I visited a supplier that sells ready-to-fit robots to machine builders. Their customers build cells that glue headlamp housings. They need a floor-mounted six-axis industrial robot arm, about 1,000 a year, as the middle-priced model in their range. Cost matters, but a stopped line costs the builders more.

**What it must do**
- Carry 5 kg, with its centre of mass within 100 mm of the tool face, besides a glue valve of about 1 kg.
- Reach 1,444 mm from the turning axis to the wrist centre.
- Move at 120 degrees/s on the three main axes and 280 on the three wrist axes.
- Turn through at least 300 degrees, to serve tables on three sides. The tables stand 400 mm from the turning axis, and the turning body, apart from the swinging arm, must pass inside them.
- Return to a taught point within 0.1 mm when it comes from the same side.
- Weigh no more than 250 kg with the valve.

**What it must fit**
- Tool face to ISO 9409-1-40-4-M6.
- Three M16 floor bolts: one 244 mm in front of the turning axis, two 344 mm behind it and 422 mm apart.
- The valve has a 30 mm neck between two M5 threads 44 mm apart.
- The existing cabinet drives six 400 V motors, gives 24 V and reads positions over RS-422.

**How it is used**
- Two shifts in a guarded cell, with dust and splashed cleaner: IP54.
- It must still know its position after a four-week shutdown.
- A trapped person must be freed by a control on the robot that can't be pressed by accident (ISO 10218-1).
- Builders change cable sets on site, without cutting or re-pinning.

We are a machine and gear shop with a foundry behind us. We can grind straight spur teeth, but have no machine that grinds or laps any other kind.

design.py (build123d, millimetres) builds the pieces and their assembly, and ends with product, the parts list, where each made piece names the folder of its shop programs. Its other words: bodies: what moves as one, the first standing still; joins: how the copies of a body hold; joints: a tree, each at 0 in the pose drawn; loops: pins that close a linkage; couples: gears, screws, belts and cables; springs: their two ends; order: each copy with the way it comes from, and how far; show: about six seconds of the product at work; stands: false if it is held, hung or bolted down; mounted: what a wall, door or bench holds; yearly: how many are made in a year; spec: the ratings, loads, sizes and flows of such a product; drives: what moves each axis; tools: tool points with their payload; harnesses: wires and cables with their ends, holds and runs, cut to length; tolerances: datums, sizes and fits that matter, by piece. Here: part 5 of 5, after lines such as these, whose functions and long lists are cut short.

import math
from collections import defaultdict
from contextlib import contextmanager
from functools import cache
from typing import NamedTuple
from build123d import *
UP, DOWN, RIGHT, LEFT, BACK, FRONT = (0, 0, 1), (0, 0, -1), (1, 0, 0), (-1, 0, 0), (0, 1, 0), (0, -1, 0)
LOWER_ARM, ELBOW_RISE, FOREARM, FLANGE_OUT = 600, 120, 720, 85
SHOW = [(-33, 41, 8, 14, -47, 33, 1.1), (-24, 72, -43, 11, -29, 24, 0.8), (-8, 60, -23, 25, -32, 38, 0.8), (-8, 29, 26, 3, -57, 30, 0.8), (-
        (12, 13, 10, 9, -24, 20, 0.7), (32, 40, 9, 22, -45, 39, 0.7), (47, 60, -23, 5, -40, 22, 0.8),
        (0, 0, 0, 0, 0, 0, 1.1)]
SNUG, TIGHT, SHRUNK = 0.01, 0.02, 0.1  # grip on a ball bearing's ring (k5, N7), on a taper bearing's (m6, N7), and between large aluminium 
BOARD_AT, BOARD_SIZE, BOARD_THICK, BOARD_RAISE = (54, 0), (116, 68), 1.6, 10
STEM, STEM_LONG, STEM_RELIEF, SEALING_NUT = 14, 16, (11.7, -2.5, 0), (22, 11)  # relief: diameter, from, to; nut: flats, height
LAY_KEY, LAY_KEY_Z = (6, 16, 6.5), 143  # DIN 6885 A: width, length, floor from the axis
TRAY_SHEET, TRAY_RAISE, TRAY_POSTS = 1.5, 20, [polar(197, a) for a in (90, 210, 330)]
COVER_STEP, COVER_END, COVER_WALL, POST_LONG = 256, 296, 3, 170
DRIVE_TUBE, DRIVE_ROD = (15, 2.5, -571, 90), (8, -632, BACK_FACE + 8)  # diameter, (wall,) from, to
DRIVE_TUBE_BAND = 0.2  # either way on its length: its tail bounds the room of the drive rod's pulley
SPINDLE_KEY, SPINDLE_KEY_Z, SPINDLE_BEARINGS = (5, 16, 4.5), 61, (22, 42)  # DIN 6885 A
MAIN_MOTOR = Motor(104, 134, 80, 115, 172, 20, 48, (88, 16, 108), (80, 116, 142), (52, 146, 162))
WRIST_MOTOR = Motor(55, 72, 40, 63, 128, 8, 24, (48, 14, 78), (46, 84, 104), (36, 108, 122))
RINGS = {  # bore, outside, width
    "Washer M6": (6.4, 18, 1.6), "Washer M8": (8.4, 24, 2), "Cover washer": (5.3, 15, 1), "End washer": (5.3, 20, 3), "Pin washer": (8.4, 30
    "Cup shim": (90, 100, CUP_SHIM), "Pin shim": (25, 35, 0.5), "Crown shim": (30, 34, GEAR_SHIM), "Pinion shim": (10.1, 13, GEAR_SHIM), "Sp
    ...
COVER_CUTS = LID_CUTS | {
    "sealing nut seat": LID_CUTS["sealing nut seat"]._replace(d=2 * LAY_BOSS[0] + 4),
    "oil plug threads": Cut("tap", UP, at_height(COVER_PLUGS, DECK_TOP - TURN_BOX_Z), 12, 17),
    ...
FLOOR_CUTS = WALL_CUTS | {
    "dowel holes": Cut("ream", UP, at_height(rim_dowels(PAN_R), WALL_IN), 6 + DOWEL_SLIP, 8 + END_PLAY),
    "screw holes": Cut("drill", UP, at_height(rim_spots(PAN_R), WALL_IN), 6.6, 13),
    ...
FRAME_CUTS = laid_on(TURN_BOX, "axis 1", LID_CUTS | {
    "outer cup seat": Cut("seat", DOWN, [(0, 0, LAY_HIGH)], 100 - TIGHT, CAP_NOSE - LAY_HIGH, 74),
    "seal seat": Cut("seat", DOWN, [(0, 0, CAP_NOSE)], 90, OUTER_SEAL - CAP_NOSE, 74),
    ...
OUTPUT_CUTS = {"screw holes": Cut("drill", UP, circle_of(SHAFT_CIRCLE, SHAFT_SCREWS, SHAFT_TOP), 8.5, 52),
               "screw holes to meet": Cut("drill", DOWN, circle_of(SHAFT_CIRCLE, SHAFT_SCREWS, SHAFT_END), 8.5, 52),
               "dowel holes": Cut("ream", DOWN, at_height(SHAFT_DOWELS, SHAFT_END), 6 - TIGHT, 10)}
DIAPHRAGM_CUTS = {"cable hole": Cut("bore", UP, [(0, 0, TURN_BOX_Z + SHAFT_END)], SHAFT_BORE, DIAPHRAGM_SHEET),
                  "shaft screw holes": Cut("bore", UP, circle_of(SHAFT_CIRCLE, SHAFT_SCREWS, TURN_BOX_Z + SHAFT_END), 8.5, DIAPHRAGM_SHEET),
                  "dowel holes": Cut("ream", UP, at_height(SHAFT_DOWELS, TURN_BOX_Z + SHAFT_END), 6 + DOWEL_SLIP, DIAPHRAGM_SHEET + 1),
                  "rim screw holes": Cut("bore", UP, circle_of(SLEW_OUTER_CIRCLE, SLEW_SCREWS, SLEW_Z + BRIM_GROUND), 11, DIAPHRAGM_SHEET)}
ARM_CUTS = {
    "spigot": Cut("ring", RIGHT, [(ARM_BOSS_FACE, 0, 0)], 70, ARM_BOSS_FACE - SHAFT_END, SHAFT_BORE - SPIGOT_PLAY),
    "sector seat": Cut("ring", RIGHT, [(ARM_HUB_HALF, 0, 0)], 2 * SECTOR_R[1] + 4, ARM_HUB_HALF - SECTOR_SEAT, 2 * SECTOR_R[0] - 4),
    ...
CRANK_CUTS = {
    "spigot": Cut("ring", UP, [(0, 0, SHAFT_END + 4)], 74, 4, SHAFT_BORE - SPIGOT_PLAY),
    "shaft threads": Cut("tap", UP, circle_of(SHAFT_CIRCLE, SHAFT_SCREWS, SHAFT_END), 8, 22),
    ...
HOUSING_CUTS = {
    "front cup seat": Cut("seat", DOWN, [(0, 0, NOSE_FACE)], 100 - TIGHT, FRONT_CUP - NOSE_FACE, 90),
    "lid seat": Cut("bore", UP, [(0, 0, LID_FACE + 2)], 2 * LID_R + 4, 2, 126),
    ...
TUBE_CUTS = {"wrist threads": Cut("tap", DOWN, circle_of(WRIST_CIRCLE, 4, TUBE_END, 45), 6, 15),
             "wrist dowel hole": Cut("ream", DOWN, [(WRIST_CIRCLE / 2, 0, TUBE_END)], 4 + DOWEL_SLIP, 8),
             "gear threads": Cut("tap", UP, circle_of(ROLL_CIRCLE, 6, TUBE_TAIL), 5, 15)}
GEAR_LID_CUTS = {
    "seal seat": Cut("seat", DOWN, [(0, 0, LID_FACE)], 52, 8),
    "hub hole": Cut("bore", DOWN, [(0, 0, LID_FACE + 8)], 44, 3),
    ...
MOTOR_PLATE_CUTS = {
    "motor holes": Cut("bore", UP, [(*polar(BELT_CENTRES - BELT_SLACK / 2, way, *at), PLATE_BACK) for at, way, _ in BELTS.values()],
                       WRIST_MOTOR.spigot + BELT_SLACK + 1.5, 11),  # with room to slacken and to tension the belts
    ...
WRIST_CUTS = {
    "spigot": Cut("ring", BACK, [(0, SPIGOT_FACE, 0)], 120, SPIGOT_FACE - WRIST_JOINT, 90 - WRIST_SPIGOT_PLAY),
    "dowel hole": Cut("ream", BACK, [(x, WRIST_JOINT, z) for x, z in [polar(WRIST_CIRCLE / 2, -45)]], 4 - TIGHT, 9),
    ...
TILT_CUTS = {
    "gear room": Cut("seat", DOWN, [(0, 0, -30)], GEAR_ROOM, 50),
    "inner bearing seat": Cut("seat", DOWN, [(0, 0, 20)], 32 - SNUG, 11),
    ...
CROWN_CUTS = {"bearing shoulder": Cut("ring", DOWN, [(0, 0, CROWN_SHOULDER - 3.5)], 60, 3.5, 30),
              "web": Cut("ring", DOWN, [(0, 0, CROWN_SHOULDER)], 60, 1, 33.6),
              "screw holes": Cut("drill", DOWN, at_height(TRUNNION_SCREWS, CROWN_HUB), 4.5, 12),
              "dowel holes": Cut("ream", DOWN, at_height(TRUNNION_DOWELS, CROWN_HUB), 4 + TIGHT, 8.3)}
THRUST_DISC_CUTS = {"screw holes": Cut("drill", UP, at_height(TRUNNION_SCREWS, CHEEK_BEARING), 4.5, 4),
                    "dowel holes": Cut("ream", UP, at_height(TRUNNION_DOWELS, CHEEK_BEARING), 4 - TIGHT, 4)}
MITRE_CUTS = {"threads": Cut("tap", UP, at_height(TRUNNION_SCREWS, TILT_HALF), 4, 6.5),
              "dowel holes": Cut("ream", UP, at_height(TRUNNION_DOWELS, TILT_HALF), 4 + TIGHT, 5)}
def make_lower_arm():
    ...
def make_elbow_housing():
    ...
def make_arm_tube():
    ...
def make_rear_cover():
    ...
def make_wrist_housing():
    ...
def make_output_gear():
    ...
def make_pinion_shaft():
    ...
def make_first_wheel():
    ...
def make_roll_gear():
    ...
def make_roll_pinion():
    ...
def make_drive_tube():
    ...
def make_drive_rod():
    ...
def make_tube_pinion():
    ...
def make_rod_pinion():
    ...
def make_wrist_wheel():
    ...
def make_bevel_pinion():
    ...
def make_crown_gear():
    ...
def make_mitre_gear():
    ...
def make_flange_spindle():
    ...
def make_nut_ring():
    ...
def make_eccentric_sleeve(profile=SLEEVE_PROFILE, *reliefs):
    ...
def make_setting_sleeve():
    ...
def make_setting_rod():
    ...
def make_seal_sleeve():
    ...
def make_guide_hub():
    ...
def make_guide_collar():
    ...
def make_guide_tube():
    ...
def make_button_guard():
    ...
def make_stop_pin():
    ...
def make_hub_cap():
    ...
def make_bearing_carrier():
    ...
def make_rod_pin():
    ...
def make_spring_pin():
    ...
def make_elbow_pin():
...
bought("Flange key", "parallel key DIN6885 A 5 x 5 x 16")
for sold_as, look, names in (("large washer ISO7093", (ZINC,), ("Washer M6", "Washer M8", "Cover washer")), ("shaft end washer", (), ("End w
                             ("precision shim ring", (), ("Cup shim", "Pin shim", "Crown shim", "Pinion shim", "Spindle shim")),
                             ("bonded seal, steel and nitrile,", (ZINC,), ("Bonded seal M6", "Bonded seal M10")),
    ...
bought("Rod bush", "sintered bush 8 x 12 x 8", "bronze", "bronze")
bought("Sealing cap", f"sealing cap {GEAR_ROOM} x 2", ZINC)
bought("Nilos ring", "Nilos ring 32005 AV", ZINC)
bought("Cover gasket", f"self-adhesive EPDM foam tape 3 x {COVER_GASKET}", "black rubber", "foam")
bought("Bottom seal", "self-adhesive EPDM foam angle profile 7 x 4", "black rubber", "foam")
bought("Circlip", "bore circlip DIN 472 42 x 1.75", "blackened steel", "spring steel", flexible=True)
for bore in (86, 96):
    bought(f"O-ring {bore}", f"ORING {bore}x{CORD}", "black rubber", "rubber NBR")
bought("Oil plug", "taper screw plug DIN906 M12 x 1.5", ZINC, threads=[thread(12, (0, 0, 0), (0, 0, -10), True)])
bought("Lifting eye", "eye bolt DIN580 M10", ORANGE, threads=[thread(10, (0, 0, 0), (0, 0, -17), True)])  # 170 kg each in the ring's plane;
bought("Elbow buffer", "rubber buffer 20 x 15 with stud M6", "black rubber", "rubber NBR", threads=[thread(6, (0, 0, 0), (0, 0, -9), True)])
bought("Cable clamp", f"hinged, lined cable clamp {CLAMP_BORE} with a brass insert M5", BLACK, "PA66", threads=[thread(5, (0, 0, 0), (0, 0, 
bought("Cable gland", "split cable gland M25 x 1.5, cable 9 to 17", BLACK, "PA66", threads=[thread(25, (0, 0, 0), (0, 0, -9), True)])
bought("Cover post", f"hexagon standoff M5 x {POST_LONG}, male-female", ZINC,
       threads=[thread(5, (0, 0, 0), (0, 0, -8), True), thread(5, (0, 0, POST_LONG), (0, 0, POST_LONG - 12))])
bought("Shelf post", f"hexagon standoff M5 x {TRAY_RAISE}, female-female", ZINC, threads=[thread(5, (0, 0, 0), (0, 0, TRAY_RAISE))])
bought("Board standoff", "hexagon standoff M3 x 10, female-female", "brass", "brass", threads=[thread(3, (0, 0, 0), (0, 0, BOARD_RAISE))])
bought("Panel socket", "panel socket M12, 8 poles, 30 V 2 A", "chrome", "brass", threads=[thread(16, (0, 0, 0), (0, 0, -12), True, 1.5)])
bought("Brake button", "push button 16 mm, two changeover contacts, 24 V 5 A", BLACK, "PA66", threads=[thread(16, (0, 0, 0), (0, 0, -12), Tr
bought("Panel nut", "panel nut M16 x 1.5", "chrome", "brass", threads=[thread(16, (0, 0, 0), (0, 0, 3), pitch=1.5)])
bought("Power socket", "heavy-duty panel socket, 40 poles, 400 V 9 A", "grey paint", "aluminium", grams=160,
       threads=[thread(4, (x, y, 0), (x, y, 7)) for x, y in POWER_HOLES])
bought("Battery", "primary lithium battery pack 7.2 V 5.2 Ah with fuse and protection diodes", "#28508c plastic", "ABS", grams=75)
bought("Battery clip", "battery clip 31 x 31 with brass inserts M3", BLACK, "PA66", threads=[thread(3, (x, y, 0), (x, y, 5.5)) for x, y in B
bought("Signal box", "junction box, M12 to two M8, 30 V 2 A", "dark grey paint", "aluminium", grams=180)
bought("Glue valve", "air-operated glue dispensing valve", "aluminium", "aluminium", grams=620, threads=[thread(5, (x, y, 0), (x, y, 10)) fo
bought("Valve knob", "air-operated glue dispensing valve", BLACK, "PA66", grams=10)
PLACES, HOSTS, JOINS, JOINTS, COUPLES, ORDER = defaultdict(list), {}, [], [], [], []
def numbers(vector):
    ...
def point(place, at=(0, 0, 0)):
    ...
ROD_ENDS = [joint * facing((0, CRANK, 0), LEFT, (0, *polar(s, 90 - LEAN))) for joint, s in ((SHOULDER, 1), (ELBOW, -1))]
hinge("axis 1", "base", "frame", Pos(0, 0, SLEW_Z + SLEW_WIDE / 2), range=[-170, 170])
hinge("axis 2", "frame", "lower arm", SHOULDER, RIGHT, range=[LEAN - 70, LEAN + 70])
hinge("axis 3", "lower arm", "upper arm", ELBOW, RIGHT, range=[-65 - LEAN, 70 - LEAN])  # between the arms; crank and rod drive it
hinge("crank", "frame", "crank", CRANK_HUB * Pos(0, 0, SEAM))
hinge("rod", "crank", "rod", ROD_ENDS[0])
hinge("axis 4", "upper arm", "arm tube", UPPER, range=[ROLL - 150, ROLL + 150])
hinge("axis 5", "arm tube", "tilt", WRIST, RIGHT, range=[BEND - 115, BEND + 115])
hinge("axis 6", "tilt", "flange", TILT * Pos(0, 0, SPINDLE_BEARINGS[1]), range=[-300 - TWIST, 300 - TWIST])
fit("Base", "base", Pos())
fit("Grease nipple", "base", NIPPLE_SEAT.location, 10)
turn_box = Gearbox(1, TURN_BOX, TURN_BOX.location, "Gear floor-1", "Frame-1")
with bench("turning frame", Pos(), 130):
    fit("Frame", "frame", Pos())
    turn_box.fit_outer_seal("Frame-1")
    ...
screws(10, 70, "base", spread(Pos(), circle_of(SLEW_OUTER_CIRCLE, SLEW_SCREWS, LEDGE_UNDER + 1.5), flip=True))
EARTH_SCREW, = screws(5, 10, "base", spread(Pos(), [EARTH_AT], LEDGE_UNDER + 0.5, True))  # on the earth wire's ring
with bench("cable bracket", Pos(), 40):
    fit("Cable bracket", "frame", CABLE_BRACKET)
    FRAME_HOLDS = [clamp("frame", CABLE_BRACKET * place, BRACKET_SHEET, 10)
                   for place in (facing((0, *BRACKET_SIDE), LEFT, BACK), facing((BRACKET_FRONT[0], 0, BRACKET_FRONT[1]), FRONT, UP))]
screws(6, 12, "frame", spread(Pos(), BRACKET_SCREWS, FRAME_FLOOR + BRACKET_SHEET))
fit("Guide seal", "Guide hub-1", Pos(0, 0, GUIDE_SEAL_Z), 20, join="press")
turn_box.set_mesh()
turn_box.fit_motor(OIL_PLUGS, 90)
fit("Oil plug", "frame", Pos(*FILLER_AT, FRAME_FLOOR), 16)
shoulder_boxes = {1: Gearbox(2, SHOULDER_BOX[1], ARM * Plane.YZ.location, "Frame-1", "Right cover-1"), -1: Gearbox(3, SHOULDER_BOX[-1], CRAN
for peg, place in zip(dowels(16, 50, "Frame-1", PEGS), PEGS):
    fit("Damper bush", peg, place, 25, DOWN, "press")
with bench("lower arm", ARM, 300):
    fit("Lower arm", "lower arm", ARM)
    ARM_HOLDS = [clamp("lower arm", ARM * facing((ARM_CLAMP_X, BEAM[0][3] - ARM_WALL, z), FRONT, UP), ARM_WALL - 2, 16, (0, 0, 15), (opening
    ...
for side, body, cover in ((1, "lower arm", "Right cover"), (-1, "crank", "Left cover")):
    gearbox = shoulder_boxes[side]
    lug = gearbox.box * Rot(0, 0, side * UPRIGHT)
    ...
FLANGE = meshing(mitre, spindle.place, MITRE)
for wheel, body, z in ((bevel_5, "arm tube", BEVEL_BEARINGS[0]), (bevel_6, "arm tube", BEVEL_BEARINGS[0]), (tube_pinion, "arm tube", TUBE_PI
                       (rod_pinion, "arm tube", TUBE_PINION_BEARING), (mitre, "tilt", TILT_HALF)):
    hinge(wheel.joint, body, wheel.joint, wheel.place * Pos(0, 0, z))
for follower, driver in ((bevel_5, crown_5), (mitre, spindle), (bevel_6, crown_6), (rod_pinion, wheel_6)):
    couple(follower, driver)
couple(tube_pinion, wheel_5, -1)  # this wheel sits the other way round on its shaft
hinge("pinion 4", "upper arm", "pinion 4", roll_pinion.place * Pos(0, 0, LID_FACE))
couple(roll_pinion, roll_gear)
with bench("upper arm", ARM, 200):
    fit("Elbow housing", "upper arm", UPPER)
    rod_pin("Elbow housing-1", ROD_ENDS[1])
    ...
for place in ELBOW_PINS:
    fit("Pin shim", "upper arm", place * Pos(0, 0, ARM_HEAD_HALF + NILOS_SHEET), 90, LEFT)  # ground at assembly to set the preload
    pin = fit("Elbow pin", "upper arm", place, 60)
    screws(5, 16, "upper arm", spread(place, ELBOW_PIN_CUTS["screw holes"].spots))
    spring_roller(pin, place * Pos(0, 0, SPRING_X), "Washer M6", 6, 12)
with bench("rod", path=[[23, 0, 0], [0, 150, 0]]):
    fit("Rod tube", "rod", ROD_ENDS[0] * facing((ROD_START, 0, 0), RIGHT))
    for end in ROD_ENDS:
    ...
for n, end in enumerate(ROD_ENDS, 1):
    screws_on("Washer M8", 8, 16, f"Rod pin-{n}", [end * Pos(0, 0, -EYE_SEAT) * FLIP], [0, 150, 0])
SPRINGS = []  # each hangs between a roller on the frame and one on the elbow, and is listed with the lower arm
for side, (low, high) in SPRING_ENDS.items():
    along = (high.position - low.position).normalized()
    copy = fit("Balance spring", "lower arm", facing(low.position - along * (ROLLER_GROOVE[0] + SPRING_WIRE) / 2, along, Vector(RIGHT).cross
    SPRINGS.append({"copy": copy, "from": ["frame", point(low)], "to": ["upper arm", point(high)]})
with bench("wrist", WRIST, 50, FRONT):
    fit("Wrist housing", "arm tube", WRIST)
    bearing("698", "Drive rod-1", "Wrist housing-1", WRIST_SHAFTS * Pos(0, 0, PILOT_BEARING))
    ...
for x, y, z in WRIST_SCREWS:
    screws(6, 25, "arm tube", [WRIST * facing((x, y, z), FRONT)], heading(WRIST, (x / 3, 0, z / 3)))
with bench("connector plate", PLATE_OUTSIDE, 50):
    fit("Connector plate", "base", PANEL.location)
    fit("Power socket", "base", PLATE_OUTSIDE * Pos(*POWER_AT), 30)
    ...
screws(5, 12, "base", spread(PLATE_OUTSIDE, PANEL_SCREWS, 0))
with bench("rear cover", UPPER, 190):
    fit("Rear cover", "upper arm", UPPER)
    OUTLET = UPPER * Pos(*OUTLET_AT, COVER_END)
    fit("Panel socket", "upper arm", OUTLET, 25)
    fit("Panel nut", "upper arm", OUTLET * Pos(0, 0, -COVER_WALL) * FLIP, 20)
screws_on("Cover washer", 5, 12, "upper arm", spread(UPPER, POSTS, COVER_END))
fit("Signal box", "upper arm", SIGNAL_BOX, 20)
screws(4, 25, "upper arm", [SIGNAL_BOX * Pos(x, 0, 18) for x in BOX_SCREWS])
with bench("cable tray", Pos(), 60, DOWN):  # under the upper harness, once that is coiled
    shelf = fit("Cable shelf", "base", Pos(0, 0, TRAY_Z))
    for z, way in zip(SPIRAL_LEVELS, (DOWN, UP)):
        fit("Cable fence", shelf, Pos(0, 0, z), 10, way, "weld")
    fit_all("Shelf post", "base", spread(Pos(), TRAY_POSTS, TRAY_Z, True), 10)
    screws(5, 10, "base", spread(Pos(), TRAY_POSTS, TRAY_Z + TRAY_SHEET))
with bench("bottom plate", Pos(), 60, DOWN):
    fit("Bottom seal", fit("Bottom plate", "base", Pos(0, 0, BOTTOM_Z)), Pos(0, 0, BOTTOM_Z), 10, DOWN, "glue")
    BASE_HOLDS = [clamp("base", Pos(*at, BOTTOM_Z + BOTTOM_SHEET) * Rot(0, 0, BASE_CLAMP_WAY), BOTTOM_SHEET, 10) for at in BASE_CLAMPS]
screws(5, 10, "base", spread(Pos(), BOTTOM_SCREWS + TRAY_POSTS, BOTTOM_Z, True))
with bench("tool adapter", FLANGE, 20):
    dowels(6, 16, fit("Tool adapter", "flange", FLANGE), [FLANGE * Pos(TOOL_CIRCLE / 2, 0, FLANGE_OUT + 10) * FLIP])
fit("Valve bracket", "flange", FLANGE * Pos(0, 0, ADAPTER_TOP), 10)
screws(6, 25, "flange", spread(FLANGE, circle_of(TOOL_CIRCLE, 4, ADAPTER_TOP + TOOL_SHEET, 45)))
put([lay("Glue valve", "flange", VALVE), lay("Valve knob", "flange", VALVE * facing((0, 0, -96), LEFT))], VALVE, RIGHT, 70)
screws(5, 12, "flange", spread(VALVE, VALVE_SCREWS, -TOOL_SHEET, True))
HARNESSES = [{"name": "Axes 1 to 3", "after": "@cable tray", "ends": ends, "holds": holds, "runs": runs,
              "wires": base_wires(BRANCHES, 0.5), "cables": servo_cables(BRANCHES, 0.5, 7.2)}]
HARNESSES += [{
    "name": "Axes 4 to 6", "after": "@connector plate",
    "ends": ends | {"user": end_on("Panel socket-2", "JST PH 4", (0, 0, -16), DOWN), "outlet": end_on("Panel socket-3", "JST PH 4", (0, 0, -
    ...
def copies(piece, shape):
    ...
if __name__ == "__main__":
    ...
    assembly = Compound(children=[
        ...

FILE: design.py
        *copies("Lower arm", make_lower_arm()),  # Lower arm
        *copies("Elbow housing", make_elbow_housing()),  # Elbow housing
        *copies("Arm tube", make_arm_tube()),  # Arm tube
        *copies("Wrist housing", make_wrist_housing()),  # Wrist housing
        *copies("Hub cap", make_hub_cap()),  # Hub cap
        *copies("Wrist cover", make_wrist_cover()),  # Wrist cover
        *copies("Motor plate", make_motor_plate()),  # Motor plate
        *copies("Gear lid", make_gear_lid()),  # Gear lid
        *copies("Shaft support", make_shaft_support()),  # Shaft support
        *copies("Tool adapter", make_tool_adapter()),  # Tool adapter
        *copies("Pinion shaft", make_pinion_shaft()),  # Pinion shaft
        *copies("First wheel", make_first_wheel()),  # First wheel
        *copies("Roll gear", make_roll_gear()),  # Roll gear
        *copies("Roll pinion", make_roll_pinion()),  # Roll pinion
        *copies("Tube pinion", make_tube_pinion()),  # Tube pinion
        *copies("Rod pinion", make_rod_pinion()),  # Rod pinion
        *copies("Wrist wheel", make_wrist_wheel()),  # Wrist wheel
        *copies("Bevel pinion", make_bevel_pinion()),  # Bevel pinion
        *copies("Crown gear", make_crown_gear()),  # Crown gear
        *copies("Mitre gear", make_mitre_gear()),  # Mitre gear
        *copies("Flange spindle", make_flange_spindle()),  # Flange spindle
        *copies("Output gear", make_output_gear()),  # Output gear
        *copies("Stop pin", make_stop_pin()),  # Stop pin
        *copies("Rod pin", make_rod_pin()),  # Rod pin
        *copies("Spring pin", make_spring_pin()),  # Spring pin
        *copies("Elbow pin", make_elbow_pin()),  # Elbow pin
        *copies("Tool flange", make_tool_flange()),  # Tool flange
        *copies("Nut ring", make_nut_ring()),  # Nut ring
        *copies("Bearing carrier", make_bearing_carrier()),  # Bearing carrier
        *copies("Spring roller", make_spring_roller()),  # Spring roller
        *copies("Drive rod", make_drive_rod()),  # Drive rod
        *copies("Drive tube", make_drive_tube()),  # Drive tube
        *copies("Bearing spacer", make_bearing_spacer()),  # Bearing spacer
        *copies("Thrust disc", make_thrust_disc()),  # Thrust disc
        *copies("Rod eye", make_rod_eye()),  # Rod eye
        *copies("Rod tube", make_rod_tube()),  # Rod tube
        *copies("Stop sector", make_stop_sector()),  # Stop sector
        *copies("Bottom plate", make_bottom_plate()),  # Bottom plate
        *copies("Connector plate", make_connector_plate()),  # Connector plate
        *copies("Cable bracket", make_cable_bracket()),  # Cable bracket
        *copies("Cable chute", make_cable_chute()),  # Cable chute
        *copies("Diaphragm", make_diaphragm()),  # Diaphragm
        *copies("Bearing retainer", make_bearing_retainer()),  # Bearing retainer
        *copies("Spacer ring", make_spacer_ring()),  # Spacer ring
        *copies("Clamp ring", make_clamp_ring()),  # Clamp ring
        *copies("Valve bracket", make_valve_bracket()),  # Valve bracket
        *copies("Balance spring", make_balance_spring()),  # Balance spring
        *copies("Damper pad", make_damper_pad()),  # Damper pad
        *copies("Rear cover", make_rear_cover()),  # Rear cover
        *copies("Measurement board", make_measurement_board()),  # Measurement board
        *copies("Eccentric sleeve", make_eccentric_sleeve()),  # Eccentric sleeve
        *copies("Setting sleeve", make_setting_sleeve()),  # Setting sleeve
        *copies("Setting rod", make_setting_rod()),  # Setting rod
        *copies("Button guard", make_button_guard()),  # Button guard
        *copies("Seal sleeve", make_seal_sleeve()),  # Seal sleeve
        *copies("Guide hub", make_guide_hub()),  # Guide hub
        *copies("Guide tube", make_guide_tube()),  # Guide tube
        *copies("Guide collar", make_guide_collar()),  # Guide collar
        *copies("Guide seal", make_guide_seal()),  # Guide seal
        *copies("Cable arm", make_cable_arm()),  # Cable arm
        *copies("Cable drum", make_cable_drum()),  # Cable drum
        *copies("Cable shelf", make_cable_shelf()),  # Cable shelf
        *copies("Cable fence", make_cable_fence()),  # Cable fence
        *copies("Main motor case", make_main_motor_case()),  # Main motor case
        *copies("Main motor stator", make_motor_insert(MAIN_MOTOR, "stator")),  # Main motor stator
        *copies("Main motor brake", make_motor_insert(MAIN_MOTOR, "brake")),  # Main motor brake
        *copies("Main motor resolver", make_motor_insert(MAIN_MOTOR, "resolver")),  # Main motor resolver
        *copies("Main motor rotor", make_main_motor_rotor()),  # Main motor rotor
        *copies("Wrist motor case", make_wrist_motor_case()),  # Wrist motor case
        *copies("Wrist motor stator", make_motor_insert(WRIST_MOTOR, "stator")),  # Wrist motor stator
        *copies("Wrist motor brake", make_motor_insert(WRIST_MOTOR, "brake")),  # Wrist motor brake
        *copies("Wrist motor resolver", make_motor_insert(WRIST_MOTOR, "resolver")),  # Wrist motor resolver
        *copies("Wrist motor rotor", make_wrist_motor_rotor()),  # Wrist motor rotor
        *copies("Bearing 608 inner", make_ball_ring("608", False)),  # Bearing 608 inner
        *copies("Bearing 608 outer", make_ball_ring("608", True)),  # Bearing 608 outer
        *copies("Bearing 698 inner", make_ball_ring("698", False)),  # Bearing 698 inner
        *copies("Bearing 698 outer", make_ball_ring("698", True)),  # Bearing 698 outer
        *copies("Bearing 6002 inner", make_ball_ring("6002", False)),  # Bearing 6002 inner
        *copies("Bearing 6002 outer", make_ball_ring("6002", True)),  # Bearing 6002 outer
        *copies("Bearing 3004 inner", make_ball_ring("3004", False)),  # Bearing 3004 inner
        *copies("Bearing 3004 outer", make_ball_ring("3004", True)),  # Bearing 3004 outer
        *copies("Bearing 6203 inner", make_ball_ring("6203", False)),  # Bearing 6203 inner
        *copies("Bearing 6203 outer", make_ball_ring("6203", True)),  # Bearing 6203 outer
        *copies("Bearing 6805 inner", make_ball_ring("6805", False)),  # Bearing 6805 inner
        *copies("Bearing 6805 outer", make_ball_ring("6805", True)),  # Bearing 6805 outer
        *copies("Bearing 6806 inner", make_ball_ring("6806", False)),  # Bearing 6806 inner
        *copies("Bearing 6806 outer", make_ball_ring("6806", True)),  # Bearing 6806 outer
        *copies("Bearing 6816 inner", make_ball_ring("6816", False)),  # Bearing 6816 inner
        *copies("Bearing 6816 outer", make_ball_ring("6816", True)),  # Bearing 6816 outer
        *copies("Bearing 6900 inner", make_ball_ring("6900", False)),  # Bearing 6900 inner
        *copies("Bearing 6900 outer", make_ball_ring("6900", True)),  # Bearing 6900 outer
        *copies("Bearing 6902 inner", make_ball_ring("6902", False)),  # Bearing 6902 inner

        *copies("Bearing 6902 outer", make_ball_ring("6902", True)),  # Bearing 6902 outer
        *copies("Bearing 7002 inner", make_ball_ring("7002", False)),  # Bearing 7002 inner
        *copies("Bearing 7002 outer", make_ball_ring("7002", True)),  # Bearing 7002 outer
        *copies("Bearing F6806 inner", make_ball_ring("F6806", False)),  # Bearing F6806 inner
        *copies("Bearing F6806 outer", make_ball_ring("F6806", True)),  # Bearing F6806 outer
        *copies("Bearing 32914 inner", make_taper_ring("32914", False)),  # Bearing 32914 inner
        *copies("Bearing 32914 outer", make_taper_ring("32914", True)),  # Bearing 32914 outer
        *copies("Bearing 32005 inner", make_taper_ring("32005", False)),  # Bearing 32005 inner
        *copies("Bearing 32005 outer", make_taper_ring("32005", True)),  # Bearing 32005 outer
        *copies("Shaft seal 68", make_seal("68")),  # Shaft seal 68
        *copies("Shaft seal 80", make_seal("80")),  # Shaft seal 80
        *copies("Shaft seal 35", make_seal("35")),  # Shaft seal 35
        *copies("Shaft seal 26", make_seal("26")),  # Shaft seal 26
        *copies("Motor pulley", make_pulley(*PULLEYS["Motor pulley"])),  # Motor pulley
        *copies("Shaft pulley", make_pulley(*PULLEYS["Shaft pulley"])),  # Shaft pulley
        *copies("Tube pulley", make_pulley(*PULLEYS["Tube pulley"])),  # Tube pulley
        *copies("Belt", make_belt()),  # Belt
        *copies("Main bearing inner", make_main_bearing_ring(False)),  # Main bearing inner
        *copies("Main bearing outer", make_main_bearing_ring(True)),  # Main bearing outer
        *copies("V-ring", make_v_ring()),  # V-ring
        *copies("Grease nipple", make_grease_nipple()),  # Grease nipple
        *copies("Sealing nut", make_hexagon(*SEALING_NUT, STEM, SEALING_NUT[1])),  # Sealing nut
        *copies("Wheel key", make_key(*LAY_KEY)),  # Wheel key
        *copies("Flange key", make_key(*SPINDLE_KEY)),  # Flange key
        *copies("Washer M6", make_ring(*RINGS["Washer M6"])),  # Washer M6
        *copies("Washer M8", make_ring(*RINGS["Washer M8"])),  # Washer M8
        *copies("Cover washer", make_ring(*RINGS["Cover washer"])),  # Cover washer
        *copies("End washer", make_ring(*RINGS["End washer"])),  # End washer
        *copies("Cup shim", make_ring(*RINGS["Cup shim"])),  # Cup shim
        *copies("Pin shim", make_ring(*RINGS["Pin shim"])),  # Pin shim
        *copies("Bonded seal M6", make_ring(*RINGS["Bonded seal M6"])),  # Bonded seal M6
        *copies("Bonded seal M10", make_ring(*RINGS["Bonded seal M10"])),  # Bonded seal M10
        *copies("Distance sleeve", make_ring(*RINGS["Distance sleeve"])),  # Distance sleeve
        *copies("Spindle spacer", make_ring(*RINGS["Spindle spacer"])),  # Spindle spacer
        *copies("Pulley spacer", make_ring(*RINGS["Pulley spacer"])),  # Pulley spacer
        *copies("Pad sleeve", make_ring(*RINGS["Pad sleeve"])),  # Pad sleeve
        *copies("Thrust washer", make_ring(*RINGS["Thrust washer"])),  # Thrust washer
        *copies("Damper bush", make_ring(*RINGS["Damper bush"])),  # Damper bush
        *copies("Rod bush", make_ring(*RINGS["Rod bush"])),  # Rod bush
        *copies("Sealing cap", make_ring(*RINGS["Sealing cap"])),  # Sealing cap
        *copies("Roller washer", make_ring(*RINGS["Roller washer"])),  # Roller washer
        *copies("Pin washer", make_ring(*RINGS["Pin washer"])),  # Pin washer
        *copies("Crown shim", make_ring(*RINGS["Crown shim"])),  # Crown shim
        *copies("Pinion shim", make_ring(*RINGS["Pinion shim"])),  # Pinion shim
        *copies("Spindle shim", make_ring(*RINGS["Spindle shim"])),  # Spindle shim
        *copies("Nilos ring", make_nilos_ring()),  # Nilos ring
        *copies("Cover gasket", make_cover_gasket()),  # Cover gasket
        *copies("Bottom seal", make_bottom_seal()),  # Bottom seal
        *copies("Circlip", make_circlip()),  # Circlip
        *copies("O-ring 86", make_o_ring(86)),  # O-ring 86
        *copies("O-ring 96", make_o_ring(96)),  # O-ring 96
        *copies("Oil plug", make_oil_plug()),  # Oil plug
        *copies("Lifting eye", make_eye_bolt()),  # Lifting eye
        *copies("Elbow buffer", make_elbow_buffer()),  # Elbow buffer
        *copies("Cable clamp", make_cable_clamp()),  # Cable clamp
        *copies("Cable gland", make_gland()),  # Cable gland
        *copies("Cover post", make_hexagon(10, POST_LONG, 5, 12, 8)),  # Cover post
        *copies("Shelf post", make_hexagon(10, TRAY_RAISE, 5, TRAY_RAISE)),  # Shelf post
        *copies("Board standoff", make_hexagon(5.5, BOARD_RAISE, 3, BOARD_RAISE)),  # Board standoff
        *copies("Panel socket", make_panel_socket()),  # Panel socket
        *copies("Brake button", make_brake_button()),  # Brake button
        *copies("Panel nut", make_hexagon(19, 3, 16, 3)),  # Panel nut
        *copies("Power socket", make_power_socket()),  # Power socket
        *copies("Battery", make_battery()),  # Battery
        *copies("Battery clip", make_battery_clip()),  # Battery clip
        *copies("Signal box", make_signal_box()),  # Signal box
        *copies("Glue valve", make_glue_valve()),  # Glue valve
        *copies("Valve knob", make_valve_knob()),  # Valve knob
        *copies("Set screw", make_set_screw()),  # Set screw
        *copies("Roll pin 2.5x12", make_roll_pin(2.5, 12)),  # Roll pin 2.5x12
        *copies("Roll pin 3x16", make_roll_pin(3, 16)),  # Roll pin 3x16
        *copies("Dowel 4x16", make_dowel(4, 16)),  # Dowel 4x16
        *copies("Dowel 6x16", make_dowel(6, 16)),  # Dowel 6x16
        *copies("Dowel 6x20", make_dowel(6, 20)),  # Dowel 6x20
        *copies("Dowel 16x50", make_dowel(16, 50)),  # Dowel 16x50
        *copies("Screw M3x6", make_screw(3, 6)),  # Screw M3x6
        *copies("Screw M4x8", make_screw(4, 8)),  # Screw M4x8
        *copies("Screw M4x10", make_screw(4, 10)),  # Screw M4x10
        *copies("Screw M4x18", make_screw(4, 18)),  # Screw M4x18
        *copies("Screw M4x20", make_screw(4, 20)),  # Screw M4x20
        *copies("Screw M4x25", make_screw(4, 25)),  # Screw M4x25
        *copies("Screw M5x10", make_screw(5, 10)),  # Screw M5x10
        *copies("Screw M5x12", make_screw(5, 12)),  # Screw M5x12
        *copies("Screw M5x16", make_screw(5, 16)),  # Screw M5x16
        *copies("Screw M5x30", make_screw(5, 30)),  # Screw M5x30
        *copies("Screw M6x12", make_screw(6, 12)),  # Screw M6x12
        *copies("Screw M6x20", make_screw(6, 20)),  # Screw M6x20
        *copies("Screw M6x25", make_screw(6, 25)),  # Screw M6x25
        *copies("Screw M6x30", make_screw(6, 30)),  # Screw M6x30
        *copies("Screw M8x16", make_screw(8, 16)),  # Screw M8x16
        *copies("Screw M8x20", make_screw(8, 20)),  # Screw M8x20
        *copies("Screw M8x25", make_screw(8, 25)),  # Screw M8x25
        *copies("Screw M8x35", make_screw(8, 35)),  # Screw M8x35
        *copies("Screw M8x120", make_screw(8, 120)),  # Screw M8x120
        *copies("Screw M10x40", make_screw(10, 40)),  # Screw M10x40
        *copies("Screw M10x70", make_screw(10, 70)),  # Screw M10x70
    ])

BODIES = {body: [] for body in ("base", *(joint["moves"] for joint in JOINTS))}
for copy, host in HOSTS.items():
    while host in HOSTS:
        host = HOSTS[host]
    BODIES[host].append(copy)


def doweled(zone, *cuts, size="H7"):
    """Dowel holes, each within a zone so wide round its true place: those of one joint are reamed in one set-up."""
    return {"features": [{"at": numbers(Vector(at) - Vector(cut.way) * 1.5), "d": cut.d, "size": size, "position": zone} for cut in cuts for at in cut.spots]}


DRIVE_TUBE_ENDS = [[DRIVE_TUBE[0] / 2 - 1, 0, z] for z in DRIVE_TUBE[2:]]
TOLERANCES = {
    "Frame": doweled(0.05, *(FRAME_CUTS[f"axis {axis} dowel holes"] for axis in (1, 2, 3))),
    "Gear floor": doweled(0.035, FLOOR_CUTS["dowel holes"]),
    "Right cover": doweled(0.03, COVER_CUTS["dowel holes"]),
    "Left cover": doweled(0.03, COVER_CUTS["dowel holes"]),
    "Output gear": doweled(0.03, OUTPUT_CUTS["dowel holes"], size=[0, TIGHT]),
    "Diaphragm": doweled(0.03, DIAPHRAGM_CUTS["dowel holes"]),
    "Lower arm": doweled(0.03, ARM_CUTS["shaft dowel holes"]),
    "Crank": doweled(0.03, CRANK_CUTS["shaft dowel holes"]),
    "Elbow housing": doweled(0.03, HOUSING_CUTS["lid dowel holes"], HOUSING_CUTS["plate dowel holes"]),
    "Motor plate": doweled(0.03, MOTOR_PLATE_CUTS["dowel holes"]),
    "Gear lid": doweled(0.03, GEAR_LID_CUTS["dowel holes"]),
    "Arm tube": doweled(0.03, TUBE_CUTS["wrist dowel hole"]),
    "Wrist housing": doweled(0.03, WRIST_CUTS["dowel hole"]),
    "Tilt housing": doweled(0.02, TILT_CUTS["crown dowel holes"]),
    "Mitre gear": doweled(0.02, MITRE_CUTS["dowel holes"], size=[0, TIGHT]),
    "Crown gear": doweled(0.02, CROWN_CUTS["dowel holes"], size=[0, TIGHT]),
    "Thrust disc": doweled(0.02, THRUST_DISC_CUTS["dowel holes"]),
    "Drive tube": {"datums": [DRIVE_TUBE_ENDS[0]], "features": [{"at": DRIVE_TUBE_ENDS[1], "place": DRIVE_TUBE_BAND}]},
}

product = {
    "name": "Six-axis industrial robot, 5 kg, 1444 mm, with glue valve",
    "yearly": 1000,
    "pieces": PIECES,
    "bodies": BODIES,
    "joins": JOINS,
    "joints": JOINTS,
    "loops": [{"between": ["rod", "upper arm"], "at": point(ROD_ENDS[1]), "axis": list(RIGHT)}],
    "couples": COUPLES,
    "springs": SPRINGS,
    "harnesses": HARNESSES,
    "order": ORDER,
    "tolerances": TOLERANCES,
    # the motors' torque through their gears; the cabinet's current limit caps each at its peak, to spare teeth, rod and levers
    "drives": [{"joint": f"axis {axis}", "by": [f"{kind} motor {part}-{n}" for part in ("stator", "rotor")], "rated": rated, "peak": peak, "speed": speed, "brake": True, **more}
               for axis, kind, n, rated, peak, speed, more in (
                   (1, "Main", 1, 345, 500, 120, {}), (2, "Main", 2, 345, 650, 120, {}), (3, "Main", 3, 345, 345, 120, {"with": "axis 2"}),
                   (4, "Wrist", 1, 29, 40, 280, {}), (5, "Wrist", 2, 28, 30, 280, {"with": "axis 4"}), (6, "Wrist", 3, 12, 12, 280, {"with": "axis 5"}))],
    "tools": [{"on": "Tool flange-1", "at": point(FLANGE, (0, 0, FLANGE_OUT)), "payload_kg": 5}],
    "stands": False,  # bolted down inside a guarded cell: crank, rod and springs run in the open
    "mounted": ["Base-1"],
    "show": [{"move": dict(zip((f"axis {n}" for n in range(1, 7)), angles)), "seconds": seconds} for *angles, seconds in SHOW],
    # IP 54: guide seal and bottom seal shut the base, cable chute and cover gasket the belts and the wrist motors
    "spec": {"grams": 226000, "volts": 400, "ip": 54, "mates": [["Tool flange-1", "PCD 40"]]},
}
